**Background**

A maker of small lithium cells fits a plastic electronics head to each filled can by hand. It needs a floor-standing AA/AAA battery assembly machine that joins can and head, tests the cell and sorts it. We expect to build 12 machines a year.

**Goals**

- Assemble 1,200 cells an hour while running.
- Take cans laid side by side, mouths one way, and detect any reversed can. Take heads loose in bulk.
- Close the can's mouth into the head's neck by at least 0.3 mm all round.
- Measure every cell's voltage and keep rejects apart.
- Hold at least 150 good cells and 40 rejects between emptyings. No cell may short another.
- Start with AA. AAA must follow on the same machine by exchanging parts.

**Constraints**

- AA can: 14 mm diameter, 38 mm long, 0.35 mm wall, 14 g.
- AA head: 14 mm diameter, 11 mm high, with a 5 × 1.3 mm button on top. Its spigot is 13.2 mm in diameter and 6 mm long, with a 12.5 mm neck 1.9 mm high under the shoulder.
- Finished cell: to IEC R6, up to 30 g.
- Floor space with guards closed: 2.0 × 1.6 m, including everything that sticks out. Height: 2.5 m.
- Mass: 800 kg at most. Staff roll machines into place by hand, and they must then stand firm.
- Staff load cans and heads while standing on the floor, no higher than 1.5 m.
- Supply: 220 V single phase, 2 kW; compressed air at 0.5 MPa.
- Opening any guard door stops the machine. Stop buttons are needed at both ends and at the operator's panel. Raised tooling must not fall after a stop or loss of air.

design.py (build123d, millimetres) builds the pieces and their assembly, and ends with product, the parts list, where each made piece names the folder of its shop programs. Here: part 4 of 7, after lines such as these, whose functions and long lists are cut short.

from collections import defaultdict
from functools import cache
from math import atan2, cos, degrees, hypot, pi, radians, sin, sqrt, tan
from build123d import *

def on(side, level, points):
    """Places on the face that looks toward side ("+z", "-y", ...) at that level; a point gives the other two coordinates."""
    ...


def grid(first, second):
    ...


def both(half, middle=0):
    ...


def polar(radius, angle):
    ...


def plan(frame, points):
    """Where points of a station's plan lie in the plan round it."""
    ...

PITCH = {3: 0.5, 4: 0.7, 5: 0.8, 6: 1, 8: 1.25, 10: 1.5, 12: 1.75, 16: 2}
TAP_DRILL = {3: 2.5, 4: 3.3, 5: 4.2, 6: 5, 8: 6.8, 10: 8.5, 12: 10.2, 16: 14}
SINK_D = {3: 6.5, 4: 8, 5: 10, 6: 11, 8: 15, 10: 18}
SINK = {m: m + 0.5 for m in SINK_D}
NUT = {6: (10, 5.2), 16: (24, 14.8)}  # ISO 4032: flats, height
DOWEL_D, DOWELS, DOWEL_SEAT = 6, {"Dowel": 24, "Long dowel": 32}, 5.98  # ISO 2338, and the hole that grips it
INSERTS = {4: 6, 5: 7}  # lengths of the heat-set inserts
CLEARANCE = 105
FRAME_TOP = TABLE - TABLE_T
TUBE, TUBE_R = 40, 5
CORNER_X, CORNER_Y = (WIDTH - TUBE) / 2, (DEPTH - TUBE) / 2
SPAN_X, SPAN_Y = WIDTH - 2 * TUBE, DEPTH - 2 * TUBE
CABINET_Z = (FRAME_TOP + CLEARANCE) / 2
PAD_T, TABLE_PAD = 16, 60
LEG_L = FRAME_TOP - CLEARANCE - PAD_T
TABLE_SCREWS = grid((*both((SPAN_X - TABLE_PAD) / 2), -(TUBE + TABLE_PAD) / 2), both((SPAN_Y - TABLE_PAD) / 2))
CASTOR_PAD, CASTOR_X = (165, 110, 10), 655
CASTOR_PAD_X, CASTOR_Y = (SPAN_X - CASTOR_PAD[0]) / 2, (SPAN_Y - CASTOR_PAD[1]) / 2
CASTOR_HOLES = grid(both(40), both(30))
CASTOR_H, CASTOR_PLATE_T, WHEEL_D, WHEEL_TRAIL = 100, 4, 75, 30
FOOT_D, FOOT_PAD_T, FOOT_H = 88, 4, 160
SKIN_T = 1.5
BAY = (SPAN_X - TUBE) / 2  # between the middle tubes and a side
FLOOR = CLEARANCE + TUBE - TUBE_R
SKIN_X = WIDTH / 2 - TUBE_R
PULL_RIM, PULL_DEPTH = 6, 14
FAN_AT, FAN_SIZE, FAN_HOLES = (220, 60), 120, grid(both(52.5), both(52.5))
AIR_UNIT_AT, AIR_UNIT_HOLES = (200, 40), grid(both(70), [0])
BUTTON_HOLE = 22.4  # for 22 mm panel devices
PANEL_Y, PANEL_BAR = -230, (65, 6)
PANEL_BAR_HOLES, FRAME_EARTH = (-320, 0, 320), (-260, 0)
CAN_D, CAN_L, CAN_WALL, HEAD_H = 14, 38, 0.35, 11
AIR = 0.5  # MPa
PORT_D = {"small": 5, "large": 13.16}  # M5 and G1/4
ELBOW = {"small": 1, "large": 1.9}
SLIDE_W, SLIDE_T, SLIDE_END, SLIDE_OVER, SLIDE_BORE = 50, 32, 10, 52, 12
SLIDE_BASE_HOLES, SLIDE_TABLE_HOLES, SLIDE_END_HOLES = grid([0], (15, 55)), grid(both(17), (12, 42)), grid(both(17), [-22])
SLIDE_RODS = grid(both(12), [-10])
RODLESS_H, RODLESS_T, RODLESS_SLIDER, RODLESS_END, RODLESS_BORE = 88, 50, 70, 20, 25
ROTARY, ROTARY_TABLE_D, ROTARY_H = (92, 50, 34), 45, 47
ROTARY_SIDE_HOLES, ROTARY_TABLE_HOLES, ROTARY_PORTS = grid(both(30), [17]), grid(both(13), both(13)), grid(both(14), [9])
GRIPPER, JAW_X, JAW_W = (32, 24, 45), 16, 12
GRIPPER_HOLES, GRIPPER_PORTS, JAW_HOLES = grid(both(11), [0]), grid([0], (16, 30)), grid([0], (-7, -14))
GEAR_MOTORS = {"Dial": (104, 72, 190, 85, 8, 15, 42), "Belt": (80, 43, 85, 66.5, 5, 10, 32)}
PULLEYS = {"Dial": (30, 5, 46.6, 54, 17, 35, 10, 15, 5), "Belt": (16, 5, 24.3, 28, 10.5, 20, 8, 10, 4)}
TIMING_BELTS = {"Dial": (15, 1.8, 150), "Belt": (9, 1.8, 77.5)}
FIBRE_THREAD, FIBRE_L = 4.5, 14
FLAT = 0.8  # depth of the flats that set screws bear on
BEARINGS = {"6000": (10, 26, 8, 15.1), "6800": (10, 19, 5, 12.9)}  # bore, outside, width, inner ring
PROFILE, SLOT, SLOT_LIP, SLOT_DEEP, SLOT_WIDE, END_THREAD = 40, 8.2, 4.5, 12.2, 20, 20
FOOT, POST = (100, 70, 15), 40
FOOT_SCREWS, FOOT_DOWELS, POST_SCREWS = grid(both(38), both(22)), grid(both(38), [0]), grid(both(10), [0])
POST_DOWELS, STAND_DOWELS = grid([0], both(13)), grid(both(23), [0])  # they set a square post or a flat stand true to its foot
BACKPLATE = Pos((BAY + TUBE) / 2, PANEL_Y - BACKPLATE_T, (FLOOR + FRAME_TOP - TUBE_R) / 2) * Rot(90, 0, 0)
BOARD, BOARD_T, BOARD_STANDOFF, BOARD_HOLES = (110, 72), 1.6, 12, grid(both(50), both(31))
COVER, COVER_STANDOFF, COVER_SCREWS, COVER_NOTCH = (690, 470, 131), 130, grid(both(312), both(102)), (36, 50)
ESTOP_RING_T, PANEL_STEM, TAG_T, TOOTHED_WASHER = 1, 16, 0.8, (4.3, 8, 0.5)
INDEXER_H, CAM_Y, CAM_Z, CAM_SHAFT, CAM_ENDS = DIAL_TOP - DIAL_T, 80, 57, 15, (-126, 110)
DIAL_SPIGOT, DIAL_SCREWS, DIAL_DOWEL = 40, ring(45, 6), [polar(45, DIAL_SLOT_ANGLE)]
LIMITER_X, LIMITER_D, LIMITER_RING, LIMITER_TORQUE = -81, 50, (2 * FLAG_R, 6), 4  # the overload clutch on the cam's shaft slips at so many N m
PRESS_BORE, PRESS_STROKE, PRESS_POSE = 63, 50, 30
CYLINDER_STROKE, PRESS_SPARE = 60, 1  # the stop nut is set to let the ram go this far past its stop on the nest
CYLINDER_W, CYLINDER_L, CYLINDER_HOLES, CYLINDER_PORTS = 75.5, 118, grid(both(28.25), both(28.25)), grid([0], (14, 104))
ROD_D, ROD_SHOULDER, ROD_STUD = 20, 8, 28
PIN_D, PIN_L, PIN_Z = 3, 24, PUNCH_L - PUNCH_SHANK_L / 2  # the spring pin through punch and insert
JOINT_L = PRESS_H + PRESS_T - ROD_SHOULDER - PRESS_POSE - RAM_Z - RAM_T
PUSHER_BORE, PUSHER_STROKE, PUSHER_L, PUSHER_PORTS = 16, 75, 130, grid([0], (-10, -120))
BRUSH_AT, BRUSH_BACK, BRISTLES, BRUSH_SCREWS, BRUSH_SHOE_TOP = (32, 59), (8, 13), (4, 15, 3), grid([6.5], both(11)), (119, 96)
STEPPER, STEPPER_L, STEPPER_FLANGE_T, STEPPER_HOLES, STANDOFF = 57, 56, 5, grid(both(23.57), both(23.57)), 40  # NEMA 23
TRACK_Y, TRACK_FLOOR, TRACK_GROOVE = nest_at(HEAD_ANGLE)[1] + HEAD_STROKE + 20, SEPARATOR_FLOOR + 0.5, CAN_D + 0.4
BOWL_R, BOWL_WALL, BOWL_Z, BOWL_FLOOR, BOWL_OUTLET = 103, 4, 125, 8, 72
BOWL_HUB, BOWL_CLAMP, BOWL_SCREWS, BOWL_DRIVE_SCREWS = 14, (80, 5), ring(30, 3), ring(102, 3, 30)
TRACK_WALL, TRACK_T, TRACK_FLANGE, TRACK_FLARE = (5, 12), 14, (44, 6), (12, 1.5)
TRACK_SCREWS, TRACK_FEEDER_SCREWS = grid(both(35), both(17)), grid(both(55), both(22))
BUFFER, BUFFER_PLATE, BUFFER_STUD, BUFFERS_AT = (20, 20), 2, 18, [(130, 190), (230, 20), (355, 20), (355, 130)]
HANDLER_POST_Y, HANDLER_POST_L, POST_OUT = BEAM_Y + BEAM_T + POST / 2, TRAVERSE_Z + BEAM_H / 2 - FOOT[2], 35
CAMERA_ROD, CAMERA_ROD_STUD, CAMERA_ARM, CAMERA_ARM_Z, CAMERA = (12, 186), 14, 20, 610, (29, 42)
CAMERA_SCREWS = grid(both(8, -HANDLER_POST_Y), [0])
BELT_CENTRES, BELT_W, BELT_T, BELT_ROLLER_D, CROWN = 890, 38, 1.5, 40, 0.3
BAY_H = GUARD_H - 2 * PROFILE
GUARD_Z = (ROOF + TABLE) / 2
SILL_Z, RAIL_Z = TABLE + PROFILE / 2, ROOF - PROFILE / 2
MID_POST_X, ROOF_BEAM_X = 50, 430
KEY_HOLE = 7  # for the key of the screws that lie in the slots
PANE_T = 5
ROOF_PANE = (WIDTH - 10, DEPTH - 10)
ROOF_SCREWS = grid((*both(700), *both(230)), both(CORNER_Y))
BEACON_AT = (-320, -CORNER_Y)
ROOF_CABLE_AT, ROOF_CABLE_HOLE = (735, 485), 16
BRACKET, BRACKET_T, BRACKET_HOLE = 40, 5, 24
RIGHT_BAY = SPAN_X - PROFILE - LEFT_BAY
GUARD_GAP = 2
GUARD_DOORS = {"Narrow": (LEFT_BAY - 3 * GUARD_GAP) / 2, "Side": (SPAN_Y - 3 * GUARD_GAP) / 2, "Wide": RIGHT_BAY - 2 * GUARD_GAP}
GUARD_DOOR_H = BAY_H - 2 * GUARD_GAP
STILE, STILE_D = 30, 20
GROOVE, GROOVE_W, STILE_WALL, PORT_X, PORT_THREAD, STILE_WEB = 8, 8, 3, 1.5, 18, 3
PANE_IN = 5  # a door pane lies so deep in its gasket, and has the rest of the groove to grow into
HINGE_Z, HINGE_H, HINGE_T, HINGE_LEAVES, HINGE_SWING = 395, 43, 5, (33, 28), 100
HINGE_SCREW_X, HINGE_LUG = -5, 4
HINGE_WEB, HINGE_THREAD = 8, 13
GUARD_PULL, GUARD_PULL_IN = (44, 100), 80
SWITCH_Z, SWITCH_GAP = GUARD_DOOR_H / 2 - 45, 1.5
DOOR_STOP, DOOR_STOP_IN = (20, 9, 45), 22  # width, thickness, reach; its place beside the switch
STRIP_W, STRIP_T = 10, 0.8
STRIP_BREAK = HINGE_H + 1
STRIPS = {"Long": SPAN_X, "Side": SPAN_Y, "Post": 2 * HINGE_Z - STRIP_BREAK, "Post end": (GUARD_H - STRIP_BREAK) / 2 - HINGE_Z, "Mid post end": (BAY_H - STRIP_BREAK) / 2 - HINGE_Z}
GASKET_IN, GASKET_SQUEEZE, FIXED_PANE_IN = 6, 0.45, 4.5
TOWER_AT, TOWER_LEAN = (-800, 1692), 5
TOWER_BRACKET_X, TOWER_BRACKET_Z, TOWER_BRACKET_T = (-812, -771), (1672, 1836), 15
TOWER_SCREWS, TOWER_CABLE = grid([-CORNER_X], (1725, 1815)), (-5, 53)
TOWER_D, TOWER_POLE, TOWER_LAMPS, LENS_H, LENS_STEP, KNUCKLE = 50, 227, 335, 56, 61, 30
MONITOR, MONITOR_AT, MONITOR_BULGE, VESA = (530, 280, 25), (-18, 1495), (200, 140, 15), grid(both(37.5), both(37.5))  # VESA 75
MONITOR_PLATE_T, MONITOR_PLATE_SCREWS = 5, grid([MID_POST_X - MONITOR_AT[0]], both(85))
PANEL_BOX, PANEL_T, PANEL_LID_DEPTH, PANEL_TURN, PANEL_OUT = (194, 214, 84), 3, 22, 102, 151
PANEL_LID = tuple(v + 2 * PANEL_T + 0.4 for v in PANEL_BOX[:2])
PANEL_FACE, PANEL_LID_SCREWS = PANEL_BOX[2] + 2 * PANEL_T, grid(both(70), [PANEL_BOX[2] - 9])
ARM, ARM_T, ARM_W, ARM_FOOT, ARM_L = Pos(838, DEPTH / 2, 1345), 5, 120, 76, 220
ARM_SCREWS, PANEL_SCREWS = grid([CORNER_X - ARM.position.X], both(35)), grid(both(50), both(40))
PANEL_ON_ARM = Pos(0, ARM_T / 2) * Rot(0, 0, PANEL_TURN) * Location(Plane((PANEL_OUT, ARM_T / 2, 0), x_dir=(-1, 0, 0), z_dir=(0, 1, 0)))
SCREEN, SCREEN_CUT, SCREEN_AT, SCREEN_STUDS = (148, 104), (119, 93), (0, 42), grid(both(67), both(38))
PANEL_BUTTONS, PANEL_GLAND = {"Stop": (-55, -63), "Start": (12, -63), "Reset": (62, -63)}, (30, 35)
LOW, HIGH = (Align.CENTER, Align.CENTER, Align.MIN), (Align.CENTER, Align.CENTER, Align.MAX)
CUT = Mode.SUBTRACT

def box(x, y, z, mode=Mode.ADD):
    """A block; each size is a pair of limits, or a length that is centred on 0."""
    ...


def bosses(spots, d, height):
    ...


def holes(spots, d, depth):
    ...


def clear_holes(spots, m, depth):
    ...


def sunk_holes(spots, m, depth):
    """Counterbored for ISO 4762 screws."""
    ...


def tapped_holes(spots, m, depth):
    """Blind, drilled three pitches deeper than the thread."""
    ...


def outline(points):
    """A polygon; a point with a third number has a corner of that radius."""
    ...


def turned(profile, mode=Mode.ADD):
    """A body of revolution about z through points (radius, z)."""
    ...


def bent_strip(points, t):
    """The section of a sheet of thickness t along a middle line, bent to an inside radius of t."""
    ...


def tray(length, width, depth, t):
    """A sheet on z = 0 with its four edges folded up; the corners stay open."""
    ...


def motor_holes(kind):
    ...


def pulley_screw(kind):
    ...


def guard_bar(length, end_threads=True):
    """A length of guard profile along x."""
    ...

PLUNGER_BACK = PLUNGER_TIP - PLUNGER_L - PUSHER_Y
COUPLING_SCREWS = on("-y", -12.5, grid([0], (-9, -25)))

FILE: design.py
@cache
def make_long_rail():
    with BuildPart() as rail:
        guard_bar(SPAN_X)
        holes(on("+z", PROFILE / 2, [(MID_POST_X, 0)]), KEY_HOLE, PROFILE)
    return rail.part


@cache
def make_side_rail():
    with BuildPart() as rail:
        guard_bar(SPAN_Y)
    return rail.part


def strip_section():
    leg = SLOT / 2 - 0.05
    half = [(STRIP_W / 2, STRIP_T), (STRIP_W / 2, 0), (leg, 0), (leg, -SLOT_LIP), (leg + 0.45, -SLOT_LIP), (leg - 0.3, -6.5), (leg - 0.9, -6.5), (leg - 0.9, -0.2)]
    return outline(half + [(-x, y) for x, y in half[::-1]])


@cache
def make_slot_strip(kind):
    with BuildPart() as strip:
        extrude(Plane.YZ * strip_section(), STRIPS[kind] / 2, both=True)
    return strip.part


@cache
def make_corner_bracket():
    with BuildPart() as bracket:
        extrude(outline([(0, 0), (BRACKET, 0), (BRACKET, BRACKET_T), (BRACKET_T, BRACKET), (0, BRACKET)]), 17, both=True)
        box((BRACKET_T, BRACKET), (BRACKET_T, BRACKET), 28, CUT)
        clear_holes(on("+x", BRACKET_T, [(BRACKET_HOLE, 0)]) + on("+y", BRACKET_T, [(BRACKET_HOLE, 0)]), 5, BRACKET_T)
    return bracket.part


def stile_section():
    """The door profile, its glazing groove toward +x, a screw port behind it, and a web for the screws of hinge and switch."""
    root = STILE / 2 - GROOVE
    with BuildSketch(mode=Mode.PRIVATE) as sketch:
        RectangleRounded(STILE, STILE_D, 1)
        with Locations((2.5 - STILE / 2, 0)):
            RectangleRounded(STILE - GROOVE - 5, STILE_D - 2 * STILE_WALL, 0.8, align=(Align.MIN, Align.CENTER), mode=CUT)
        with Locations((HINGE_SCREW_X, 0)):
            Rectangle(HINGE_WEB, STILE_D)
        with Locations((PORT_X, 0)):
            Circle(4.5)
            Rectangle(root - PORT_X, 9, align=(Align.MIN, Align.CENTER))
            Circle(TAP_DRILL[5] / 2, mode=CUT)
        with Locations((root, 0)):
            Rectangle(GROOVE, GROOVE_W, align=(Align.MIN, Align.CENTER), mode=CUT)
    return sketch.sketch


STILE_SCREWS = on("-x", -STILE / 2, grid([0], both((GUARD_DOOR_H - STILE) / 2 - PORT_X)))
STILE_SINK = STILE - GROOVE - STILE_WEB


def stile_face_holes(z):
    return on("-y", -STILE_D / 2, grid([HINGE_SCREW_X], both(z)))


def stile(z):
    extrude(stile_section(), GUARD_DOOR_H / 2, both=True)
    holes(STILE_SCREWS, SINK_D[5], STILE_SINK)
    clear_holes(STILE_SCREWS, 5, STILE - GROOVE)
    tapped_holes(stile_face_holes(z), 5, HINGE_THREAD)


@cache
def make_hinge_stile():
    with BuildPart() as bar:
        stile(HINGE_Z)
    return bar.part


@cache
def make_lock_stile():
    with BuildPart() as bar:
        stile(SWITCH_Z)
    return bar.part


def door_rail_ports(kind):
    half = GUARD_DOORS[kind] / 2 - STILE
    return on("+z", half, [(PORT_X, 0)]) + on("-z", -half, [(PORT_X, 0)])


@cache
def make_door_rail(kind):
    with BuildPart() as rail:
        extrude(stile_section(), GUARD_DOORS[kind] / 2 - STILE, both=True)
        holes(door_rail_ports(kind), 5, PORT_THREAD)
    return rail.part


@cache
def make_door_pane(kind):
    width = GUARD_DOORS[kind]
    with BuildPart() as pane:
        with BuildSketch():
            Rectangle(width - 2 * (STILE - PANE_IN), GUARD_DOOR_H - 2 * (STILE - PANE_IN))
            with Locations((width / 2 - GUARD_PULL_IN, 0)):
                RectangleRounded(*(v - 2 * PULL_RIM + 0.4 for v in GUARD_PULL), 2, mode=CUT)
        extrude(amount=PANE_T)
    return pane.part


@cache
def make_door_gasket(kind):
    width, height = GUARD_DOORS[kind] - 2 * STILE, GUARD_DOOR_H - 2 * STILE
    with BuildPart() as gasket:
        box(width + 2 * GROOVE, height + 2 * GROOVE, GROOVE_W)
        box(width + 2 * PANE_IN, height + 2 * PANE_IN, PANE_T - 2 * GASKET_SQUEEZE, CUT)
        box(width, height, GROOVE_W, CUT)
    return gasket.part


@cache
def make_fixed_pane():
    with BuildPart() as pane:
        box(RIGHT_BAY + 2 * FIXED_PANE_IN, BAY_H + 2 * FIXED_PANE_IN, (0, PANE_T))
    return pane.part


@cache
def make_pane_gasket():
    with BuildPart() as gasket:
        box(RIGHT_BAY, BAY_H, 12)
        box(RIGHT_BAY + 2 * GASKET_IN, BAY_H + 2 * GASKET_IN, SLOT)
        box(RIGHT_BAY + 2 * FIXED_PANE_IN, BAY_H + 2 * FIXED_PANE_IN, PANE_T - 2 * GASKET_SQUEEZE, CUT)
        box(RIGHT_BAY - 4, BAY_H - 4, 12, CUT)
    return gasket.part


@cache
def make_roof_pane():
    with BuildPart() as pane:
        with BuildSketch():
            RectangleRounded(*ROOF_PANE, 5)
        extrude(amount=PANE_T)
        clear_holes(on("+z", PANE_T, [*ROOF_SCREWS, BEACON_AT]), 5, PANE_T)
        holes(on("+z", PANE_T, [ROOF_CABLE_AT]), ROOF_CABLE_HOLE, PANE_T)
    return pane.part


# A hinge lies on the plane y = 0, about the middle of the gap, with the door toward +x
HINGE_POST_SCREW = on("-y", -HINGE_T, [(-(PROFILE + GUARD_GAP) / 2, 0)])
HINGE_DOOR_SCREW = on("-y", -HINGE_T, [((STILE + GUARD_GAP) / 2 + HINGE_SCREW_X, 0)])


@cache
def make_post_leaf():
    with BuildPart() as leaf:
        box((-HINGE_LEAVES[0], -HINGE_T - 0.3), (-HINGE_T, 0), HINGE_H)
        fillet(leaf.edges().filter_by(Axis.Y).group_by(Axis.X)[0], 4)
        for z in (10.2, -HINGE_H / 2):
            with BuildSketch(Plane.XY.offset(z)):
                with Locations((0, -HINGE_T)):
                    Circle(HINGE_T)
                    Rectangle(6, HINGE_T, align=(Align.MAX, Align.MIN))
            extrude(amount=HINGE_H / 2 - 10.2)
        for z in (HINGE_H / 2 - HINGE_LUG, -HINGE_H / 2):  # the open door's stile meets these lugs
            extrude(Pos(0, -HINGE_T, z) * Rot(0, 0, -HINGE_SWING) * outline([(0, -3), (12, 0), (12, HINGE_T), (1, HINGE_T), (0, 3)]), HINGE_LUG)
        bosses(on("+z", -HINGE_H / 2, [(0, -HINGE_T)]), 4, HINGE_H)
        clear_holes(HINGE_POST_SCREW, 5, HINGE_T)
    return leaf.part


@cache
def make_door_leaf():
    with BuildPart() as leaf:
        box((HINGE_T + 0.3, HINGE_LEAVES[1]), (-HINGE_T, 0), HINGE_H)
        fillet(leaf.edges().filter_by(Axis.Y).group_by(Axis.X)[-1], 4)
        box((0, 14), (-HINGE_T, 0), HINGE_H, CUT)
        box((HINGE_T + 0.3, 14), (-HINGE_T, 0), HINGE_H - 2 * HINGE_LUG - 0.6)
        box((0, 6), (-HINGE_T, 0), 20.2)
        bosses(on("+z", -10.1, [(0, -HINGE_T)]), 2 * HINGE_T, 20.2)
        holes(on("+z", 10.1, [(0, -HINGE_T)]), 4.1, 20.2)
        clear_holes(HINGE_DOOR_SCREW, 5, HINGE_T)
    return leaf.part


@cache
def make_door_switch():
    """Hangs from the inner slot of the top rail; its magnet pulls the door onto the stops, and the door never touches it."""
    drop = RAIL_Z - GUARD_Z - SWITCH_Z
    with BuildPart() as switch:
        box(20, (0, 5), (-drop, 12))
        box(20, (-2, 0), both(4))
        box(9, (-2, 0), both(4), CUT)
        box(20, (STILE_D + 8 + SWITCH_GAP - PROFILE, 5), both(22, -drop))
        clear_holes(on("+y", 5, [(0, 0)]), 5, 5)
    return switch.part


@cache
def make_door_stop():
    width, t, reach = DOOR_STOP
    with BuildPart() as block:
        box(width, (0, t), (-reach, 15))
        box(width, (STILE_D - PROFILE, t), (-reach, -PROFILE / 2 - GUARD_GAP - 1))
        clear_holes(on("+y", t, [(0, 0)]), 5, t)
    return block.part


@cache
def make_switch_target():
    with BuildPart() as target:
        box(18, (0, 8), 40)
        fillet(target.edges().filter_by(Axis.Y), 3)
        clear_holes(on("+y", 8, [(0, 0)]), 5, 8)
        holes(on("+y", 8, [(0, 0)]), 10, 3)
    return target.part


@cache
def make_tower_bracket():
    """Its tail is relieved to pass over the door hinge."""
    low, high = (z - TOWER_AT[1] for z in TOWER_BRACKET_Z)
    sides = tuple(x - TOWER_AT[0] for x in TOWER_BRACKET_X)
    with BuildPart() as bracket:
        box(sides, (low, high), (0, TOWER_BRACKET_T))
        box(sides, (low, GUARD_Z + HINGE_Z + STRIP_BREAK / 2 + 2 - TOWER_AT[1]), (0, 8.5), CUT)
        screws = on("+z", TOWER_BRACKET_T, plan(Pos(-TOWER_AT[0], -TOWER_AT[1]), TOWER_SCREWS))
        sunk_holes(screws, 5, TOWER_BRACKET_T)
        holes(on("+z", TOWER_BRACKET_T, [(0, 0)]), 6, TOWER_BRACKET_T)
        holes(on("+z", TOWER_BRACKET_T, [TOWER_CABLE]), 7, TOWER_BRACKET_T)
    return bracket.part


@cache
def make_tower_knuckle():
    with BuildPart() as knuckle:
        bosses(on("+y", -KNUCKLE / 2, [(0, 0)]), 36, KNUCKLE)
        Cylinder(13, 28, align=LOW)
        holes(on("+z", 28, [(0, 0)]), 20, 16)
        sunk_holes(on("-y", -KNUCKLE / 2, [(0, 0)]), 6, KNUCKLE)
    return knuckle.part


@cache
def make_tower_stem():
    r, top = TOWER_D / 2, TOWER_LAMPS + 2 * LENS_STEP + LENS_H
    lands = [p for k in range(3) for z in [TOWER_LAMPS + k * LENS_STEP] for p in ((r, z), (r - 3, z), (r - 3, z + LENS_H), (r, z + LENS_H))]
    with BuildPart() as stem:
        turned([(0, 12), (10, 12), (10, TOWER_POLE), (r - 2, TOWER_POLE, 5), (r - 2, TOWER_LAMPS - 40), (r, TOWER_LAMPS - 36), *lands, (r, top + 6, 4), (0, top + 6)])
    return stem.part


@cache
def make_tower_lens():
    with BuildPart() as lens:
        turned([(TOWER_D / 2 - 3, 0), (TOWER_D / 2, 0), (TOWER_D / 2, LENS_H), (TOWER_D / 2 - 3, LENS_H)])
    return lens.part


@cache
def make_beacon_base():
    with BuildPart() as base:
        turned([(0, -15), (2.5, -15), (2.5, 0), (15, 0), (15, 22), (0, 22)])
    return base.part


@cache
def make_beacon_dome():
    with BuildPart() as dome:
        turned([(0, 22), (15, 22), (15, 52, 4), (0, 52)])
    return dome.part


# ==== Monitor and operator panel


@cache
def make_monitor_plate():
    x, y = MONITOR_PLATE_SCREWS[1]
    with BuildPart() as plate:
        extrude(outline([(-50, -50, 6), (x - 20, -50, 10), (x - 20, -y - 15, 6), (x + 20, -y - 15, 6), (x + 20, y + 15, 6), (x - 20, y + 15, 6), (x - 20, 50, 10), (-50, 50, 6)]), MONITOR_PLATE_T)
        clear_holes(on("+z", MONITOR_PLATE_T, VESA), 4, MONITOR_PLATE_T)
        clear_holes(on("+z", MONITOR_PLATE_T, MONITOR_PLATE_SCREWS), 5, MONITOR_PLATE_T)
    return plate.part


@cache
def make_monitor():
    (width, height, t), back = MONITOR, MONITOR_BULGE[2]
    with BuildPart() as monitor:
        with BuildSketch(Plane.XY.offset(back)):
            RectangleRounded(width, height, 6)
        extrude(amount=t)
        box(width - 20, (18 - height / 2, height / 2 - 10), (back + t - 1, back + t), CUT)
        box(*MONITOR_BULGE[:2], (0, back))
        holes(on("-z", 0, VESA), 4, 10)
    return monitor.part


@cache
def make_panel_arm():
    corner = (0, ARM_T / 2)
    with BuildPart() as arm:
        extrude(bent_strip([(-ARM_FOOT, ARM_T / 2), corner, plan(Pos(corner), [polar(ARM_L, PANEL_TURN)])[0]], ARM_T), ARM_W / 2, both=True)
        clear_holes(on("+y", ARM_T, ARM_SCREWS), 5, ARM_T)
        holes([PANEL_ON_ARM * spot for spot in on("+z", 0, PANEL_SCREWS)], 5, ARM_T)
    return arm.part


@cache
def make_panel_box():
    height = PANEL_BOX[1]
    with BuildPart() as case:
        tray(*PANEL_BOX, PANEL_T)
        clear_holes(on("+z", PANEL_T, PANEL_SCREWS), 5, PANEL_T)
        holes(on("+y", height / 2, PANEL_LID_SCREWS), 3, height)
        holes(on("-y", -height / 2, [PANEL_GLAND]), 20.4, PANEL_T)
    return case.part


@cache
def make_panel_lid():
    """Seen from inside, so x is reversed."""
    with BuildPart() as lid:
        tray(*PANEL_LID, PANEL_LID_DEPTH, PANEL_T)
        box(both(SCREEN_CUT[0] / 2, SCREEN_AT[0]), both(SCREEN_CUT[1] / 2, SCREEN_AT[1]), (0, PANEL_T), CUT)
        clear_holes(on("+z", PANEL_T, plan(Pos(SCREEN_AT), SCREEN_STUDS)), 3, PANEL_T)
        holes(on("+z", PANEL_T, [(-x, y) for x, y in PANEL_BUTTONS.values()]), BUTTON_HOLE, PANEL_T)
        clear_holes(on("+y", PANEL_LID[1] / 2, [(x, PANEL_FACE - z) for x, z in PANEL_LID_SCREWS]), 3, PANEL_LID[1])
    return lid.part


@cache
def make_touch_screen():
    with BuildPart() as screen:
        with BuildSketch():
            RectangleRounded(*SCREEN, 4)
        extrude(amount=7)
        box(110, 66, (6, 7), CUT)
        box(*(v - 1 for v in SCREEN_CUT), (-30, 0))
        holes(on("-z", 0, SCREEN_STUDS), 3, 6)
    return screen.part


if __name__ == "__main__":
    places = defaultdict(list)  # the places of each piece's copies
    bodies = defaultdict(list, frame=[])
    order, benches = [], []  # benches: the groups that are being built aside
    joins, joints, stops, couples, drives, springs, followers, cables = [], [], [], [], [], [], [], []
    UP, DOWN, LEFT, RIGHT, FRONT, BACK = (0, 0, 1), (0, 0, -1), (-1, 0, 0), (1, 0, 0), (0, -1, 0), (0, 1, 0)
    HERE = Location()
    GREY, ALUMINIUM, STEEL = "#b3b6ac paint", "aluminium", "#74777a paint"

    def point(frame, *xyz):
        return [round(v, 4) for v in (frame * Pos(*xyz)).position]

    def way(frame, direction):
        return [round(v, 6) for v in (frame * Pos(*direction)).position - frame.position]

    def made(name, material, finish, **more):
        return {"folder": name.lower().replace(" ", "_"), "material": material, "finish": finish, **more}

    def bought(name, material, finish, grams, *threads, **more):
        return {"bought": name, "material": material, "finish": finish, "grams": grams, **({"threads": sum(threads, [])} if threads else {}), **more}

    def tapped(spots, d, depth, male=False, pitch=None):
        return [{"male": male, "d": d, "pitch": pitch or PITCH[d], "from": point(s, 0, 0, 0), "to": point(s, 0, 0, -depth)} for s in spots]

    def copy(piece, at, body="frame"):
        places[piece].append(at)
        name = f"{piece}-{len(places[piece])}"
        bodies[body].append(name)
        return name

    def step(names, direction=None, travel=60, **more):
        move = {"from": list(direction), "travel": travel} if direction else {}
        (benches[-1] if benches else order).append({"put": list(names), **move, **more})

    def put(piece, at, direction=None, travel=60, body="frame", **more):
        name = copy(piece, at, body)
        step([name], direction, travel, **more)
        return name

    def unit(*parts, direction=None, travel=60):
        """The parts of one bought unit, each as (piece, place, body), go in together."""
        names = [copy(*part) for part in parts]
        step(names, direction, travel)
        return names

    def start_group():
        benches.append([])

    def end_group(name, direction, travel=60, **more):
        steps = benches.pop()
        (benches[-1] if benches else order).append({"group": name, "steps": steps})
        step(["@" + name], direction, travel, **more)

    # All set screws, and all screws on the press, the feeders and the handlers, go in with medium thread locker
    def screws(kind, standard, d, length, frame, spots, body, sink, travel=0):
        name = f"{kind} screw M{d}x{length}"
        pieces[name] = {"bought": f"{standard} M{d}x{length}"}
        names = [copy(name, frame * s * Pos(0, 0, -sink), body) for s in spots]
        step(names, way(frame * spots[0], UP), travel or length + sink + 10)
        return names

    def cap_screws(d, length, frame, spots, body="frame", sunk=False, travel=0):
        return screws("Cap", "ISO4762", d, length, frame, spots, body, SINK[d] * sunk, travel)

    def button_screws(d, length, frame, spots, body="frame", sink=0, travel=0):
        return screws("Button", "ISO7380", d, length, frame, spots, body, sink, travel)

    def set_screws(d, length, frame, spots, body="frame", sink=0):
        return screws("Set", "ISO4026", d, length, frame, spots, body, sink)

    def join(kind, first, *others):
        joins.extend([first, other, kind] for other in others)

    def joint(name, kind, parent, child, frame, at, axis, limits=None, **more):
        joints.append({"name": name, "type": kind, "on": parent, "moves": child, "at": point(frame, *at), "axis": way(frame, axis), **({"range": list(limits)} if limits else {}), **more})

    def stop(name, at, *between):
        stops.append({"joint": name, "at": at, "between": list(between)})

    def drive(name, fixed, moving, rated, peak, speed, **more):
        drives.append({"joint": name, "by": [fixed, moving], "rated": rated, "peak": peak, "speed": speed, **more})

    def slot_nut(at, outward, along):
        """Dropped into the slot and turned a quarter."""
        place = Location(Plane(tuple(at), x_dir=tuple(along), z_dir=tuple(outward))) * Pos(0, 0, -SLOT_LIP)
        put("Hammer nut", place, outward, 15, turn={"at": list(at), "axis": list(outward), "angle": 90})

    INDEXER = "globoidal cam indexing gearbox, 80 mm centres, 8 stops, 270 degree drive, 20 N m, 30 arc seconds"
    PRESS_CYLINDER = f"compact air cylinder {PRESS_BORE} x {CYLINDER_STROKE} with adjustable stroke, two reed switches"
    PUSHER = f"round air cylinder {PUSHER_BORE} x {PUSHER_STROKE}, nose M16 x 1.5, two reed switches"
    BLACK_ANODISED = "black anodised aluminium"
    AIR_GRIPPER = "parallel gripper, air cylinder of bore 16 with rack and pinion, 34 N, two reed switches"
    HEAD_MODULE, CELL = "AA cell head module with its plus cap, 14 x 11", "AA cell, closed, 14 x 50.3"
    RUBBER_BUFFER = f"rubber buffer {BUFFER[0]} x {BUFFER[1]}, two studs M6 x {BUFFER_STUD}"
    STRIP_BRUSH = f"strip brush {CAN_L} long, nylon bristles {BRISTLES[1]} high"
    pieces = {
        "Leg": made("Leg", "mild steel S235", GREY),
        "Long tube": made("Long tube", "mild steel S235", GREY),
        "Cross tube": made("Cross tube", "mild steel S235", GREY),
        "Foot pad": made("Foot pad", "mild steel S235", GREY),
        "Table pad": made("Table pad", "mild steel S235", GREY),
        "Castor pad": made("Castor pad", "mild steel S235", GREY),
        "Floor": made("Floor", "steel DC01", GREY),
        "Left skin": made("Left skin", "steel DC01", GREY),
        "Right skin": made("Right skin", "steel DC01", GREY),
        "Panel bar": made("Panel bar", "mild steel S235", GREY),
        "Cabinet door": made("Cabinet door", "steel DC01", GREY),
        "Cabinet pull": bought("recessed clip-in pull 54 x 108", "ABS", "chrome", 22),
        "Cabinet pull cup": bought("recessed clip-in pull 54 x 108", "ABS", "black plastic", 8),
        "Pivot screw": bought("shoulder screw 6 x 6, M5", "steel", "blackened steel", 5, tapped(on("+z", -6, [(0, 0)]), 5, 6, True)),
        "Pivot spacer": bought("nylon spacer 6.3 x 10 x 4", "PA6", "white plastic", 0.2),
        "Magnetic catch": bought("magnetic catch 46 x 15, 4 kg", "PA6", "white plastic", 20),
        "Levelling foot": bought("levelling foot M16 x 110, base 88, rubber pad, 800 kg", "steel", "chrome", 620, tapped(on("+z", FOOT_H, [(0, 0)]), 16, 96, True)),
        "Foot rubber": bought("levelling foot M16 x 110, base 88, rubber pad, 800 kg", "rubber NBR", "#b5651d rubber", 28),
        "Lock nut": {"bought": "ISO4032 M16"},
        "Castor fork": bought("heavy swivel castor 75 x 35, top plate 100 x 85, 400 kg", "steel", "black paint", 690),
        "Castor wheel": bought("heavy swivel castor 75 x 35, top plate 100 x 85, 400 kg", "PA6", "black plastic", 140),
        "Can": bought("AA cell can with its wound core, 14 x 38", "steel", "chrome", 14, prop=True),
        "Head": bought(HEAD_MODULE, "PC", "black plastic", 2, prop=True),
        "Head cap": bought(HEAD_MODULE, "steel", "chrome", 0.5, prop=True),
        "Cell can": bought(CELL, "steel", "chrome", 14, prop=True),
        "Cell head": bought(CELL, "PC", "black plastic", 2, prop=True),
        "Cell cap": bought(CELL, "steel", "chrome", 0.5, prop=True),
        "Flow control": bought("one-way flow control elbow M5, 4 mm tube", "PBT", "#2d2f33 plastic", 5, tapped(on("+z", 0, [(0, 0)]), 5, 4, True)),
        "Small check valve": bought("pilot check valve with flow control and manual bleed, M5, 4 mm tube", "brass", "#2d2f33 plastic", 9, tapped(on("+z", 0, [(0, 0)]), 5, 4, True)),
        "Hammer nut": bought("hammer nut for profile 40, slot 8, M5, steel", "mild steel", "zinc steel", 5.1, tapped(on("+z", 2.2, [(0, 0)]), 5, 7.2)),
        "Station foot": made("Station foot", "aluminium 6061-T6", ALUMINIUM),
        "Fibre head": bought("fibre optic sensor head M4, diffuse, 2 m fibre", "brass", "nickel", 1.8, tapped(on("+z", 0, [(0, 0)]), 4, FIBRE_THREAD, True)),
        **{kind: {"bought": f"ISO2338 {DOWEL_D}x{length}"} for kind, length in DOWELS.items()},
        "Rotary body": bought("rotary air cylinder with table, rack and pinion, size 10, 1.1 N m, screw stops, two reed switches", "aluminium", ALUMINIUM, 420, tapped(on("+y", ROTARY[1] / 2, ROTARY_SIDE_HOLES), 5, 10), tapped(on("-x", -ROTARY[0] / 2, ROTARY_PORTS), 5, 5)),
        "Rotary table": bought("rotary air cylinder with table, rack and pinion, size 10, 1.1 N m, screw stops, two reed switches", "aluminium", "ground steel", 110, tapped(on("+z", ROTARY_H, ROTARY_TABLE_HOLES), 4, 10)),
        "Backplate": made("Backplate", "mild steel S235", "zinc steel"),
        "Backplate cover": made("Backplate cover", "aluminium 5052-H32", ALUMINIUM),
        "Cover standoff": bought(f"hexagon standoff M5 x {COVER_STANDOFF}, male and female", "steel", "zinc steel", 66, tapped(on("+z", 0, [(0, 0)]), 5, 10, True), tapped(on("+z", COVER_STANDOFF, [(0, 0)]), 5, 12.5)),
        "Upper rail": bought("top hat rail 35 x 7.5, 600 long", "steel", "zinc steel", 220),
        "Lower rail": bought("top hat rail 35 x 7.5, 350 long", "steel", "zinc steel", 130),
        "Duct": bought("slotted wiring duct 40 x 60 with lid, 600 long", "PVC", "#8e9496 plastic", 145),
        "Duct lid": bought("slotted wiring duct 40 x 60 with lid, 600 long", "PVC", "#8e9496 plastic", 65),
        "Breaker": bought("circuit breaker with residual current trip, 2 poles, C16, 30 mA, rail clip", "PA6", "white plastic", 220),
        "Branch breakers": bought("three circuit breakers, 1 pole and neutral, C6, C4 and C2, rail clip", "PA6", "white plastic", 360),

        "Contactor": bought("safety contactor 9 A, mirror contacts, coil 24 V 3 W, rail clip", "PA6", "#55585c plastic", 350),
        "Power supply": bought("power supply 220 V to 24 V 10 A, fused, rail clip", "aluminium", ALUMINIUM, 1000),
        "Inverter": bought("frequency inverter 0.4 kW, 220 V, 2.5 A, safe torque off, rail clip", "ABS", "black plastic", 900),
        "Belt controller": bought("speed controller for a 25 W motor, 220 V, with braking, rail clip", "ABS", "#c9c5b4 plastic", 230),
        "Stepper driver": bought("stepper driver 24 V, 4.2 A, rail clip", "aluminium", "black paint", 330),
        "Vision computer": bought("fanless industrial computer, 24 V 35 W, rail clip", "aluminium", "black paint", 1300),
        "Controller": bought("programmable controller, 64 inputs, 48 outputs, IO-Link, cell voltage input, 24 V 20 W, rail clip", "ABS", "#3a3d42 plastic", 750),
        "Safety relay": bought("two-channel safety relay for stop buttons and coded door switches, 24 V 4 W, rail clip", "PA6", "#e6c614 plastic", 420),
        "Terminals": bought("row of 18 fused and earth terminals 2.5 mm2, rail clip", "PA6", "#9a9c98 plastic", 190),
        "Valve board": made("Valve board", "FR4", "green"),
        "Board standoff": bought(f"hexagon standoff M3 x {BOARD_STANDOFF}, male and female", "brass", "brass", 2.4, tapped(on("+z", 0, [(0, 0)]), 3, 6, True), tapped(on("+z", BOARD_STANDOFF, [(0, 0)]), 3, 7.5)),
        "Earth tag": bought("ring terminal M4 for the earth wire", "copper", "tin", 1.5),
        "Toothed washer": bought("toothed lock washer DIN 6797 A 4.3", "spring steel", "zinc steel", 0.1),
        "Fan": bought("fan 120 x 25, 24 V 4 W", "PBT", "black plastic", 170, tapped(on("-z", 0, FAN_HOLES), 4, 25)),
        "Stop button": bought("emergency stop button 22 mm, mushroom 40, twist to release", "PA6", "#c41414 plastic", 30, tapped(on("+z", 0, [(0, 0)]), 22, PANEL_STEM, True, 1)),
        "Isolator knob": bought("lockable isolator handle 22 mm", "PA6", "#c41414 plastic", 30, tapped(on("+z", 0, [(0, 0)]), 22, PANEL_STEM, True, 1)),
        "Legend ring": bought("yellow legend ring 60 for 22 mm devices", "PVC", "#f0d010 plastic", 3.4),
        "Contact block": bought("contact block with ring nut for 22 mm devices, two shrouded poles, 250 V 20 A", "PA6", "black plastic", 50, tapped(on("+z", 0, [(0, 0)]), 22, PANEL_STEM, pitch=1)),
        "Gland": bought("cable gland M20 x 1.5 for 6 to 12 mm", "PA6", "black plastic", 11, tapped(on("+z", 0, [(0, 0)]), 20, 10, True, 1.5)),
        "Gland nut": bought("gland lock nut M20 x 1.5", "PA6", "black plastic", 2, tapped(on("+z", 0, [(0, 0)]), 20, 6, pitch=1.5)),
        "Mains plug": bought("industrial plug IEC 60309, 230 V 16 A, 2 poles and earth", "PA6", "#1446b4 plastic", 140),
        "Air unit": bought("air service unit G1/4: shut-off valve, filter-regulator, pressure switch, two monitored dump valves with soft start, 24 V 3 W", "aluminium", "#c9cbc6 paint", 1400, tapped(on("-z", 0, AIR_UNIT_HOLES), 5, 10)),
        "Table": made("Table", "mild steel S235", "hard chrome"),
        "Cable bush": bought("snap-in cable bush 32 x 20", "PA6", "black plastic", 5),
        "Valve manifold": bought("valve terminal with eight 5/2 solenoid valves, 24 V 2.5 W each, and eight twin sensor inputs", "aluminium", ALUMINIUM, 1650),
        "Jet valve": bought("fast 2/2 solenoid valve, 24 V 2.5 W, 4 mm tube", "aluminium", ALUMINIUM, 70),
        "Indexer housing": bought(INDEXER, "cast iron", "#2a2c2e paint", 10500),
        "Indexer turret": bought(INDEXER, "steel", "ground steel", 2600, tapped(on("+z", INDEXER_H, DIAL_SCREWS), 8, 13)),
        "Indexer cam": bought(INDEXER, "steel", "ground steel", 1900),
        "Torque limiter": bought(f"ball detent torque limiter {LIMITER_TORQUE} N m with trip ring and pulley HTD 5M, 30 teeth, bore {CAM_SHAFT}", "steel", "blackened steel", 420, tapped(pulley_screw("Dial"), 5, 10)),
        "Dial motor bracket": made("Dial motor bracket", "mild steel S235", "zinc steel"),
        "Belt guard": made("Belt guard", "steel DC01", GREY),
        "Dwell flag": made("Dwell flag", "mild steel S235", "zinc steel"),
        "Dwell sensor bracket": made("Dwell sensor bracket", "mild steel S235", "zinc steel"),
        "Nest sensor bracket": made("Nest sensor bracket", "mild steel S235", "zinc steel"),
        "Can sensor bracket": made("Can sensor bracket", "mild steel S235", "zinc steel"),
        "Proximity switch": bought("inductive proximity switch M12 x 1, 24 V, 4 mm", "brass", "nickel", 25, tapped(on("+z", 0, [(0, 0)]), 12, 31, True, 1)),
        "Dial": made("Dial", "aluminium 6061-T6", ALUMINIUM),
        "Nest bush": bought("flanged composite bush 25 x 28 x 16.5, flange 35, steel lined with bronze and PTFE", "steel", "tin", 19),
        "Nest sleeve": made("Nest sleeve", "tool steel O1", "ground steel"),
        "Nest plug": made("Nest plug", "tool steel O1", "ground steel"),
        "Nest spring": made("Nest spring", "spring steel", "blackened steel"),
        "Circlip": bought("shaft circlip DIN 471 25 x 1.2, groove 23.9 x 1.3", "spring steel", "blackened spring steel", 1.8, flexible=True),
        "Press base": made("Press base", "mild steel S235", STEEL),
        "Press side": made("Press side", "mild steel S235", STEEL),
        "Press tie": made("Press tie", "mild steel S235", "nickel"),
        "Press crown": made("Press crown", "mild steel S235", STEEL),
        "Guide post": made("Guide post", "hardened shaft steel", "ground steel"),
        "Ram": made("Ram", "mild steel S235", "nickel"),
        "Ball bush": bought("linear ball bush 20 x 32 x 80, long, flanged, 1400 N", "bearing steel", "ground steel", 260),
        "Punch holder": made("Punch holder", "steel C45", "blackened steel"),
        "Punch": made("Punch", "tool steel O1", "ground steel"),
        "Punch insert": made("Punch insert", "acetal (POM)", "white plastic"),
        "Spring pin": bought(f"slotted spring pin {PIN_D} x {PIN_L}, ISO 8752", "spring steel", "blackened steel", 0.7),
        "Anvil riser": made("Anvil riser", "mild steel S235", "blackened steel"),
        "Anvil": made("Anvil", "tool steel O1", "ground steel"),
        "Press cylinder": bought(PRESS_CYLINDER, "aluminium", ALUMINIUM, 1150, tapped(on("-z", 0, CYLINDER_HOLES), 8, 18), tapped(on("+y", CYLINDER_W / 2, CYLINDER_PORTS), PORT_D["large"], 9, pitch=1.337)),
        "Press rod": bought(PRESS_CYLINDER, "steel", "#6e6c64 paint", 900, tapped(on("+z", -ROD_SHOULDER, [(0, 0)]), 16, ROD_STUD, True, 1.5)),
        "Floating joint": bought("floating joint M16 x 1.5 to M12, 11 kN", "steel", "blackened steel", 480, tapped(on("+z", 0, [(0, 0)]), 12, 16, True), tapped(on("+z", JOINT_L, [(0, 0)]), 16, ROD_STUD + 2, pitch=1.5)),
        "Pilot check valve": bought("pilot check valve with flow control and manual bleed, G1/4, 8 mm tube", "brass", "#2d2f33 plastic", 60, tapped(on("+z", 0, [(0, 0)]), PORT_D["large"], 7.6, True, 1.337)),
        "Press flow control": bought("one-way flow control elbow G1/4, 8 mm tube", "brass", "#2d2f33 plastic", 45, tapped(on("+z", 0, [(0, 0)]), PORT_D["large"], 7.6, True, 1.337)),
        "Test plate": made("Test plate", "mild steel S235", STEEL),
        "Probe block": made("Probe block", "phenolic laminate", "#a8502c plastic"),
        "Loader post": made("Loader post", "aluminium 6061-T6", ALUMINIUM),
        "Loader plate": made("Loader plate", "aluminium 6061-T6", ALUMINIUM),
        "Cradle": made("Cradle", "aluminium 6061-T6", BLACK_ANODISED),
        "Pusher bracket": made("Pusher bracket", "aluminium 6061-T6", ALUMINIUM),
        "Pusher cylinder": bought(PUSHER, "stainless steel", "stainless steel", 120, tapped(on("+z", 16, [(0, 0)]), 16, 16, True, 1.5), tapped(on("+y", 11, PUSHER_PORTS), 5, 5)),
        "Pusher rod": bought(PUSHER, "stainless steel", "ground steel", 38, tapped(on("+z", PLUNGER_BACK + 12, [(0, 0)]), 6, 12, True)),
        "Plunger": made("Plunger", "acetal (POM)", "white plastic"),
        "Turner pocket": made("Turner pocket", "aluminium 6061-T6", ALUMINIUM),
        "Hopper plate": made("Hopper plate", "phenolic laminate", "#7d4f16 plastic"),
        "Long hopper bar": made("Long hopper bar", "aluminium 6061-T6", ALUMINIUM),
        "Short hopper bar": made("Short hopper bar", "aluminium 6061-T6", ALUMINIUM),
        "Hopper shoe": made("Hopper shoe", "aluminium 6061-T6", ALUMINIUM),
        "Brush shoe": made("Brush shoe", "aluminium 6061-T6", ALUMINIUM),
        "Brush back": bought(STRIP_BRUSH, "aluminium", ALUMINIUM, 8),
        "Bristles": bought(STRIP_BRUSH, "PA6", "black plastic", 1.2),
        "Hopper cheek": made("Hopper cheek", "aluminium 6061-T6", ALUMINIUM),
        "Metering roller": made("Metering roller", "acetal (POM)", "white plastic"),
        "Roller shaft": made("Roller shaft", "steel C45", "ground steel"),
        "Step disc": made("Step disc", "aluminium 6061-T6", ALUMINIUM),
        "Fork sensor": bought("slotted photo sensor, 5 mm gap, 24 V", "PBT", "black plastic", 4),
        "Shaft coupling": bought("flexible beam coupling 25 x 31, bores 8 and 10, set screws", "aluminium", ALUMINIUM, 30, tapped(COUPLING_SCREWS, 4, 7.5)),
        "Stepper": bought("stepper motor NEMA 23, 1.2 N m, 3 A", "steel", "black paint", 680),
        "Stepper shaft": bought("stepper motor NEMA 23, 1.2 N m, 3 A", "steel", "ground steel", 20),
        "Motor standoff": bought(f"hexagon standoff M4 x {STANDOFF}, male and female", "steel", "nickel", 13, tapped(on("+z", 0, [(0, 0)]), 4, 8, True), tapped(on("+z", STANDOFF, [(0, 0)]), 4, 10)),
        "Hopper post": made("Hopper post", "aluminium 6061-T6", ALUMINIUM),
        "Hopper foot": made("Hopper foot", "aluminium 6061-T6", ALUMINIUM),
        "Can chute": made("Can chute", "aluminium 6061-T6", BLACK_ANODISED),
        "Bowl drive": bought("vibratory bowl drive 180, 220 V 60 W, on rubber mounts", "cast iron", "#8d9296 paint", 11000, tapped(on("+z", BOWL_Z, BOWL_SCREWS), 6, 14)),
        "Bowl": made("Bowl", "PA12", "#d8d8d4 plastic"),
        "Fibre insert": {"bought": f"INSERT M4x{INSERTS[4]}"},
        "Jet insert": {"bought": f"INSERT M5x{INSERTS[5]}"},
        "Bowl clamp": made("Bowl clamp", "stainless steel 304", "stainless steel"),
        "Track feeder": bought("linear vibratory feeder on its stand, 220 V 15 W", "steel", "#8d9296 paint", 2600, tapped(on("+z", TRACK_FLOOR - TRACK_T, TRACK_SCREWS), 4, 10)),
        "Head track": made("Head track", "aluminium 6061-T6", ALUMINIUM),
        "Separator stand": made("Separator stand", "aluminium 6061-T6", ALUMINIUM),
        "Separator": made("Separator", "alloy steel 42CrMo4", "nickel"),
        "Head anvil post": made("Head anvil post", "aluminium 6061-T6", ALUMINIUM),
        "Head hopper plate": made("Head hopper plate", "phenolic laminate", "#c8764a plastic"),
        "Long head hopper bar": made("Long head hopper bar", "aluminium 6061-T6", ALUMINIUM),
        "Short head hopper bar": made("Short head hopper bar", "aluminium 6061-T6", ALUMINIUM),
        "Hopper carrier": made("Hopper carrier", "aluminium 6061-T6", ALUMINIUM),
        "Buffer plate": bought(RUBBER_BUFFER, "steel", "zinc steel", 8.5, tapped(on("+z", 0, [(0, 0)]), 6, BUFFER_STUD, True)),
        "Buffer rubber": bought(RUBBER_BUFFER, "rubber NR", "black rubber", 6),
        "Buffer nut": {"bought": "ISO4032 M6"},
        "Spout": made("Spout", "PA12", "#d8d8d4 plastic"),
        "Vibrator": bought("electromagnetic hopper vibrator, 220 V 10 W", "steel", "black paint", 190),
        "Controller post": made("Controller post", "aluminium 6061-T6", ALUMINIUM),
        "Controller plate": made("Controller plate", "phenolic laminate", "#b4500f plastic"),
        "Feed controller": bought("vibratory feeder controller, three outputs with a 24 V run input each, 220 V 1.5 A", "ABS", "black plastic", 330),
        "Handler post": made("Handler post", "aluminium 6061-T6", ALUMINIUM),
        "Load beam": made("Load beam", "aluminium 6061-T6", ALUMINIUM),
        "Head beam": made("Head beam", "aluminium 6061-T6", ALUMINIUM),
        "Unload beam": made("Unload beam", "aluminium 6061-T6", ALUMINIUM),
        "Lift adapter": made("Lift adapter", "aluminium 6061-T6", ALUMINIUM),
        "Gripper bracket": made("Gripper bracket", "aluminium 6061-T6", ALUMINIUM),
        "Gripper body": bought(AIR_GRIPPER, "aluminium", ALUMINIUM, 95, tapped(on("+z", GRIPPER[2], GRIPPER_HOLES), 4, 10), tapped(on("-y", -GRIPPER[1] / 2, GRIPPER_PORTS), 5, 5)),
        "Gripper jaw": bought(AIR_GRIPPER, "stainless steel", "ground steel", 20, tapped(on("+x", JAW_X, JAW_HOLES), 3, 8)),
        "Finger": made("Finger", "acetal (POM)", "white plastic"),
        "Side finger": made("Side finger", "acetal (POM)", "white plastic"),
        "Wrist hanger": made("Wrist hanger", "aluminium 6061-T6", ALUMINIUM),
        "Wrist arm": made("Wrist arm", "aluminium 6061-T6", ALUMINIUM),
        "Camera rod": made("Camera rod", "stainless steel 303", "stainless steel", threads=tapped(on("+z", -2.5, [(0, 0)]), 8, CAMERA_ROD_STUD - 2.5, True)),
        "Camera arm": made("Camera arm", "aluminium 6061-T6", ALUMINIUM),
        "Camera": bought("USB machine vision camera 29 x 29 with 25 mm lens, 5 V 2.5 W", "aluminium", "#9a9c9e paint", 150, tapped(on("-x", -CAMERA[0] / 2, plan(Pos(HANDLER_POST_Y, 0), CAMERA_SCREWS)), 3, 6)),
        "Sensor hub": bought("sensor hub with 12 twin M8 ports and fibre amplifiers, IO-Link, 24 V 4 W", "PBT", "#c4c6c2 plastic", 260),
        "Conveyor bed": made("Conveyor bed", "aluminium 6063-T6", ALUMINIUM),
        "Front rail": made("Front rail", "aluminium 6061-T6", "#4f8447 paint"),
        "Rear rail": made("Rear rail", "aluminium 6061-T6", "#4f8447 paint"),
        "Drive roller": made("Drive roller", "stainless steel 303", "stainless steel"),
        "Idler roller": made("Idler roller", "aluminium 6061-T6", ALUMINIUM),
        "Idler axle": made("Idler axle", "steel C45", "ground steel"),
        "Conveyor belt": bought(f"endless PVC conveyor belt {BELT_W} x {BELT_T}, {round(2 * BELT_CENTRES + pi * BELT_ROLLER_D)} long", "PVC", "#3f7d45 rubber", 125),
        "Conveyor stand": made("Conveyor stand", "mild steel S235", "zinc steel"),
        "Belt motor bracket": made("Belt motor bracket", "mild steel S235", "black paint"),
        "Sweep bar": made("Sweep bar", "acetal (POM)", "white plastic"),
        "Tray rest": made("Tray rest", "mild steel S235", "zinc steel"),
        "Cell tray": made("Cell tray", "acetal (POM)", "white plastic"),
        "Reject tray": made("Reject tray", "acetal (POM)", "white plastic"),
        "Corner post": made("Corner post", "aluminium 6063-T6", ALUMINIUM),
        "Mid post": made("Mid post", "aluminium 6063-T6", ALUMINIUM),
        "Long sill": made("Long sill", "aluminium 6063-T6", ALUMINIUM),
        "Side sill": made("Side sill", "aluminium 6063-T6", ALUMINIUM),
        "Long rail": made("Long rail", "aluminium 6063-T6", ALUMINIUM),
        "Side rail": made("Side rail", "aluminium 6063-T6", ALUMINIUM),
        "Long strip": made("Long strip", "PVC", "#1446b4 plastic"),
        "Side strip": made("Side strip", "PVC", "#1446b4 plastic"),
        "Post strip": made("Post strip", "PVC", "#1446b4 plastic"),
        "Post end strip": made("Post end strip", "PVC", "#1446b4 plastic"),
        "Mid post end strip": made("Mid post end strip", "PVC", "#1446b4 plastic"),
        "Corner bracket": bought("die-cast corner bracket for profile 40", "aluminium A380", ALUMINIUM, 40),
        "Hinge stile": made("Hinge stile", "aluminium 6063-T6", ALUMINIUM),
        "Lock stile": made("Lock stile", "aluminium 6063-T6", ALUMINIUM),
        "Narrow door rail": made("Narrow door rail", "aluminium 6063-T6", ALUMINIUM),
        "Side door rail": made("Side door rail", "aluminium 6063-T6", ALUMINIUM),
        "Wide door rail": made("Wide door rail", "aluminium 6063-T6", ALUMINIUM),
        "Narrow door pane": made("Narrow door pane", "acrylic", "clear"),
        "Side door pane": made("Side door pane", "acrylic", "clear"),
        "Wide door pane": made("Wide door pane", "acrylic", "clear"),
        "Fixed pane": made("Fixed pane", "acrylic", "clear"),
        "Roof pane": made("Roof pane", "acrylic", "clear"),
        "Roof bush": bought("snap-in cable bush 16 x 5", "PA6", "clear", 0.8),
        "Pane gasket": bought("slot gasket for 5 mm panes in slot 8, 3.5 m", "rubber EPDM", "grey rubber", 190),
        **{f"{kind} door gasket": bought(f"glazing gasket 8 x 8 for 5 mm panes, {(width + GUARD_DOOR_H) / 500:.1f} m", "rubber EPDM", "grey rubber", round((width + GUARD_DOOR_H) / 10.5)) for kind, width in GUARD_DOORS.items()},
        "Guard pull": bought("recessed clip-in pull 44 x 100", "ABS", "chrome", 18),
        "Guard pull cup": bought("recessed clip-in pull 44 x 100", "ABS", "black plastic", 6),
        "Post leaf": bought("profile hinge 61 x 43 with a stop at 100 degrees", "zinc", "zinc steel", 55),
        "Door leaf": bought("profile hinge 61 x 43 with a stop at 100 degrees", "zinc", "zinc steel", 40),
        "Door switch": bought("coded magnetic safety switch, 2 channels, 24 V, with 30 N holding magnet", "PA6-GF30", "black plastic", 60),
        "Switch target": bought("coded actuator for a magnetic safety switch", "PA6-GF30", "black plastic", 15),
        "Door stop": bought("door stop for profile 40, slot 8, 500 N", "aluminium A380", ALUMINIUM, 50),
        "Tower bracket": made("Tower bracket", "aluminium 6061-T6", ALUMINIUM),
        "Tower knuckle": bought("signal tower 50 mm, three colours, 24 V 6 W, folding foot", "PA6", "black plastic", 40),
        "Tower stem": bought("signal tower 50 mm, three colours, 24 V 6 W, folding foot", "ABS", "#d2d2cc plastic", 330),
        "Green lens": bought("signal tower 50 mm, three colours, 24 V 6 W, folding foot", "PC", "#14702c plastic", 25),
        "Amber lens": bought("signal tower 50 mm, three colours, 24 V 6 W, folding foot", "PC", "#e8920e plastic", 25),
        "Red lens": bought("signal tower 50 mm, three colours, 24 V 6 W, folding foot", "PC", "#b8141e plastic", 25),
        "Beacon base": bought("alarm beacon 30 mm with buzzer, 24 V 1 W, M5 stud", "PC", "#ffc850 plastic", 25, tapped(on("+z", 0, [(0, 0)]), 5, 15, True)),
        "Beacon dome": bought("alarm beacon 30 mm with buzzer, 24 V 1 W, M5 stud", "PC", "#f01810 plastic", 10),
        "Monitor plate": made("Monitor plate", "mild steel S235", "black paint"),
        "Monitor": bought("monitor 23 inch, VESA 75, 24 V 22 W", "ABS", "#26282a plastic", 3000, tapped(on("-z", 0, VESA), 4, 10)),
        "Panel arm": made("Panel arm", "mild steel S235", GREY),
        "Panel box": made("Panel box", "steel DC01", GREY),
        "Panel lid": made("Panel lid", "steel DC01", GREY),
        "Touch screen": bought("touch screen 5 inch, 24 V 6 W", "ABS", "#3c3f44 plastic", 350, tapped(on("-z", 0, SCREEN_STUDS), 3, 6)),
        "Start button": bought("push button 22 mm, green", "PA6", "#1c8a3c plastic", 15, tapped(on("+z", 0, [(0, 0)]), 22, PANEL_STEM, True, 1)),
        "Reset button": bought("push button 22 mm, yellow", "PA6", "#f0d010 plastic", 15, tapped(on("+z", 0, [(0, 0)]), 22, PANEL_STEM, True, 1)),
    }

    # ---- The cabinet is MIG welded, its skins stitch welded, and coated as one
    CORNERS = grid((-1, 1), (-1, 1))
    SIDES = (HERE, Rot(0, 0, 180))
    low_z, high_z = CLEARANCE + TUBE / 2, FRAME_TOP - TUBE / 2
    legs, long_tubes, cross_tubes = {}, {}, {}
    for sx, sy in CORNERS:
        legs[sx, sy] = put("Leg", Pos(sx * CORNER_X, sy * CORNER_Y, FRAME_TOP - LEG_L / 2), UP)
        join("weld", put("Foot pad", Pos(sx * CORNER_X, sy * CORNER_Y, CLEARANCE), DOWN), legs[sx, sy])
    for z, roll in ((low_z, 0), (high_z, 180)):
        for sy, side in zip((-1, 1), SIDES):
            long_tubes[sy, z] = put("Long tube", side * Pos(0, -CORNER_Y, z) * Rot(0, roll, 0), way(side, FRONT))
            join("weld", long_tubes[sy, z], legs[-1, sy], legs[1, sy])
        for sx in (-1, 0, 1):
            cross_tubes[sx, z] = put("Cross tube", Pos(sx * CORNER_X, 0, z) * Rot(0, 180, 0), DOWN if z == low_z else UP)
            join("weld", cross_tubes[sx, z], *(legs[sx, sy] if sx else long_tubes[sy, z] for sy in (-1, 1)))
    for sx, sy in CORNERS:
        pad = put("Castor pad", Pos(sx * CASTOR_PAD_X, sy * CASTOR_Y, CLEARANCE) * Rot(0, 0, 90 - 90 * sx), DOWN)
        join("weld", pad, long_tubes[sy, low_z], cross_tubes[sx, low_z])
    floors, skins = {}, {}
    for sx, name in ((-1, "Left skin"), (1, "Right skin")):
        floors[sx] = put("Floor", Pos(sx * (BAY + TUBE) / 2, 0, FLOOR - SKIN_T), UP)
        join("weld", floors[sx], cross_tubes[sx, low_z], cross_tubes[0, low_z], long_tubes[-1, low_z], long_tubes[1, low_z])
        skins[sx] = Location(Plane((sx * SKIN_X - SKIN_T * (sx > 0), 0, CABINET_Z), x_dir=BACK, z_dir=RIGHT))
        join("weld", put(name, skins[sx], (sx, 0, 0)), legs[sx, -1], legs[sx, 1], cross_tubes[sx, low_z], cross_tubes[sx, high_z])
    for x, y in TABLE_SCREWS:
        pad = put("Table pad", Pos(x, y, FRAME_TOP - PAD_T), UP)
        join("weld", pad, long_tubes[1 if y > 0 else -1, high_z], cross_tubes[round(x / CORNER_X), high_z])
    panel_bars = [Pos((BAY + TUBE) / 2, PANEL_Y, z) * Rot(-90, 0, 0) for z in (FLOOR + PANEL_BAR[0] / 2, FRAME_TOP - TUBE_R - PANEL_BAR[0] / 2)]
    for at, welded_to in zip(panel_bars, ([floors[1]], [cross_tubes[0, high_z], cross_tubes[1, high_z]])):
        join("weld", put("Panel bar", at, FRONT), *welded_to)
    for sx, sy in CORNERS:
        corner = Pos(sx * CORNER_X, sy * CORNER_Y)
        put("Lock nut", corner * Pos(0, 0, CLEARANCE - NUT[16][1]), DOWN)
        step([copy("Levelling foot", corner), copy("Foot rubber", corner)], DOWN, 90)
        castor = Pos(sx * CASTOR_X, sy * CASTOR_Y, CLEARANCE) * Rot(0, 0, 90 - 90 * sx)
        step([copy("Castor fork", castor), copy("Castor wheel", castor * Pos(-WHEEL_TRAIL, 0, WHEEL_D / 2 - CASTOR_H) * Rot(90, 0, 0))], DOWN)
        cap_screws(8, 12, castor, on("-z", -CASTOR_PLATE_T, CASTOR_HOLES))

    # ---- What the stations share
    SLIDE_FORCE = round(2 * AIR * pi * SLIDE_BORE**2 / 4)
    RODLESS_FORCE = round(AIR * pi * RODLESS_BORE**2 / 4)
    for stroke in (20, 30, 40, 60):
        name = f"air cylinder with slide table, twin bore {SLIDE_BORE} x {stroke}, ball guide, two reed switches"
        pieces[f"Slide body {stroke}"] = bought(name, "aluminium", ALUMINIUM, 170 + 2 * stroke, tapped(on("+y", 0, SLIDE_BASE_HOLES), 5, 10), tapped(on("+z", stroke + SLIDE_OVER, SLIDE_RODS), 5, 5))
        pieces[f"Slide table {stroke}"] = bought(name, "aluminium", "ground steel", 130 + stroke, tapped(on("-y", -SLIDE_T, SLIDE_TABLE_HOLES), 4, 9.5), tapped(on("-z", -SLIDE_END, SLIDE_END_HOLES), 4, SLIDE_END - 0.5))
    for kind, rating, grams in (("Dial", "200 W 220 V three-phase with a spring-applied brake 24 V 10 W, 15:1, 90 rpm, 17 N m", 9400), ("Belt", "25 W 220 V with tachogenerator, 12.5:1, 114 rpm, 1.7 N m", 2300)):
        name, thread = f"induction gear motor {rating}", GEAR_MOTORS[kind][4]
        pieces[f"{kind} motor"] = bought(name, "aluminium", "black paint", grams, tapped(on("+z", 0, motor_holes(kind)), thread, 2.5 * thread))
        pieces[f"{kind} motor shaft"] = bought(name, "steel", "ground steel", 82 if kind == "Dial" else 30)
        teeth, pitch, *_, hub, _, bore, screw = PULLEYS[kind]
        pieces[f"{kind} pulley"] = bought(f"timing pulley HTD {pitch}M, {teeth} teeth, bore {bore}", "aluminium", ALUMINIUM, 95 if kind == "Dial" else 16, tapped(pulley_screw(kind), screw, (hub - bore) / 2))
        pieces[f"{kind} timing belt"] = bought(f"timing belt HTD {pitch}M, {TIMING_BELTS[kind][0]} wide, {round(2 * TIMING_BELTS[kind][2] + teeth * pitch)} long", "rubber CR", "black rubber", 26 if kind == "Dial" else 8)
    for size in BEARINGS:
        for part in ("Inner", "Outer"):
            pieces[f"{part} ring {size}"] = {"bought": f"BEARING {size}"}
    mouths = defaultdict(list)  # where each actuator's two hoses and its switches' lead plug in


    def flow_controls(name, frame, spots, toward, body="frame", size="small", checked=0):
        """An elbow in each port, its socket toward that side of the unit; the first so many have a check valve.
        Where a load hangs, only the port that lifts it has a check valve: a stop vents the side that pushes, and nothing falls.
        A gripper has one in the port that closes it, and the wrist has one in each."""
        names, (plain, check) = [], ("Flow control", "Small check valve") if size == "small" else ("Press flow control", "Pilot check valve")
        for piece, spot in zip([check] * checked + [plain] * 2, spots):
            at = frame * Location(Plane(spot.position, x_dir=toward, z_dir=way(spot, UP)))
            names.append(copy(piece, at, body))
            mouths[name].append([body, point(at, 15 * ELBOW[size], 0, 8 * ELBOW[size]), way(at, RIGHT)])
        step(names, way(frame * spots[0], UP), 12)
        mouths[name].append([body, point(frame, *(spots[0].position + spots[1].position) / 2), way(frame * spots[0], UP)])


    def slide_table(name, frame, stroke, parent, speed, pose=0, hoses=FRONT):
        parts = unit((f"Slide body {stroke}", frame, parent), (f"Slide table {stroke}", frame * Pos(0, 0, -pose), name), direction=way(frame, FRONT))
        flow_controls(name, frame, on("+z", stroke + SLIDE_OVER, SLIDE_RODS), hoses, parent, checked=int(way(frame, UP)[2] == 1))
        joint(name, "slide", parent, name, frame, (0, -20, 0), DOWN, (-pose, stroke - pose))
        drive(name, *parts, SLIDE_FORCE, round(1.2 * SLIDE_FORCE), speed)


    def rotary_table(name, frame, parent, axis, checked=0, **more):
        parts = unit(("Rotary body", frame, parent), ("Rotary table", frame, name), direction=way(frame, FRONT))
        flow_controls(name, frame, on("-x", -ROTARY[0] / 2, ROTARY_PORTS), DOWN, parent, checked=checked)
        joint(name, "hinge", parent, name, frame, (0, 0, ROTARY[2]), axis, (0, 90), **more)
        drive(name, *parts, 1.1, 1.3, 225)


    def pulley(kind, at, body, side=UP, piece=None):
        name = put(piece or f"{kind} pulley", at, way(at, side), 45, body)
        *_, hub, _, bore, _ = PULLEYS[kind]
        if kind == "Dial":
            set_screws(5, 10, at, pulley_screw(kind), body, (hub - bore) / 2 + FLAT - 10)
        else:
            set_screws(4, 5, at, pulley_screw(kind), body, (hub - bore) / 2 + FLAT - 5)
        return name


    def bearing(size, at, inner_body, outer_body, direction):
        return unit((f"Inner ring {size}", at, inner_body), (f"Outer ring {size}", at, outer_body), direction=direction, travel=50)


    def dowels(frame, points, level, base, body="frame", kind="Dowel", side=UP):
        """Pressed until they are flush, which the press's flat ram stops on; level is their upper end."""
        names = [copy(kind, frame * Pos(x, y, level - DOWELS[kind]), body) for x, y in points]
        step(names, side, DOWELS[kind] + 6)
        join("press", base, *names)


    def post_on_foot(piece, at, pins=POST_DOWELS):
        dowels(at, pins, DOWELS["Dowel"], put("Station foot", at), side=DOWN)
        put(piece, at * Pos(0, 0, FOOT[2]), UP)
        cap_screws(8, 20, at, on("-z", 0, POST_SCREWS), sunk=True)


    def head(at, direction, body="frame"):
        return unit(("Head", at, body), ("Head cap", at, body), direction=direction, travel=20)[0]


    def cell(at, direction, travel, body="frame"):
        return unit(("Cell can", at, body), *((piece, at * Pos(0, 0, CAN_L), body) for piece in ("Cell head", "Cell cap")), direction=direction, travel=travel)[0]


    def bolt_down(at):
        for spot in FOOT_DOWELS:
            dowels(at, [spot], FOOT[2], table)
        for pair in (FOOT_SCREWS[:2], FOOT_SCREWS[2:]):
            cap_screws(8, 30, at, on("+z", FOOT[2], pair))

    # ---- Controls
    def earth_tag(at):
        """The washer's teeth bite through the coat."""
        put("Toothed washer", at, way(at, UP), 20)
        tag = at * Pos(0, 0, TOOTHED_WASHER[2])
        put("Earth tag", tag, way(at, UP), 20)
        button_screws(4, 6, tag, on("+z", TAG_T, [(0, 0)]))
        return tag


    frame_earth = earth_tag(panel_bars[0] * Pos(*FRAME_EARTH, PANEL_BAR[1]) * Rot(0, 0, 180))
    start_group()
    put("Backplate", BACKPLATE)
    din_rails = {}
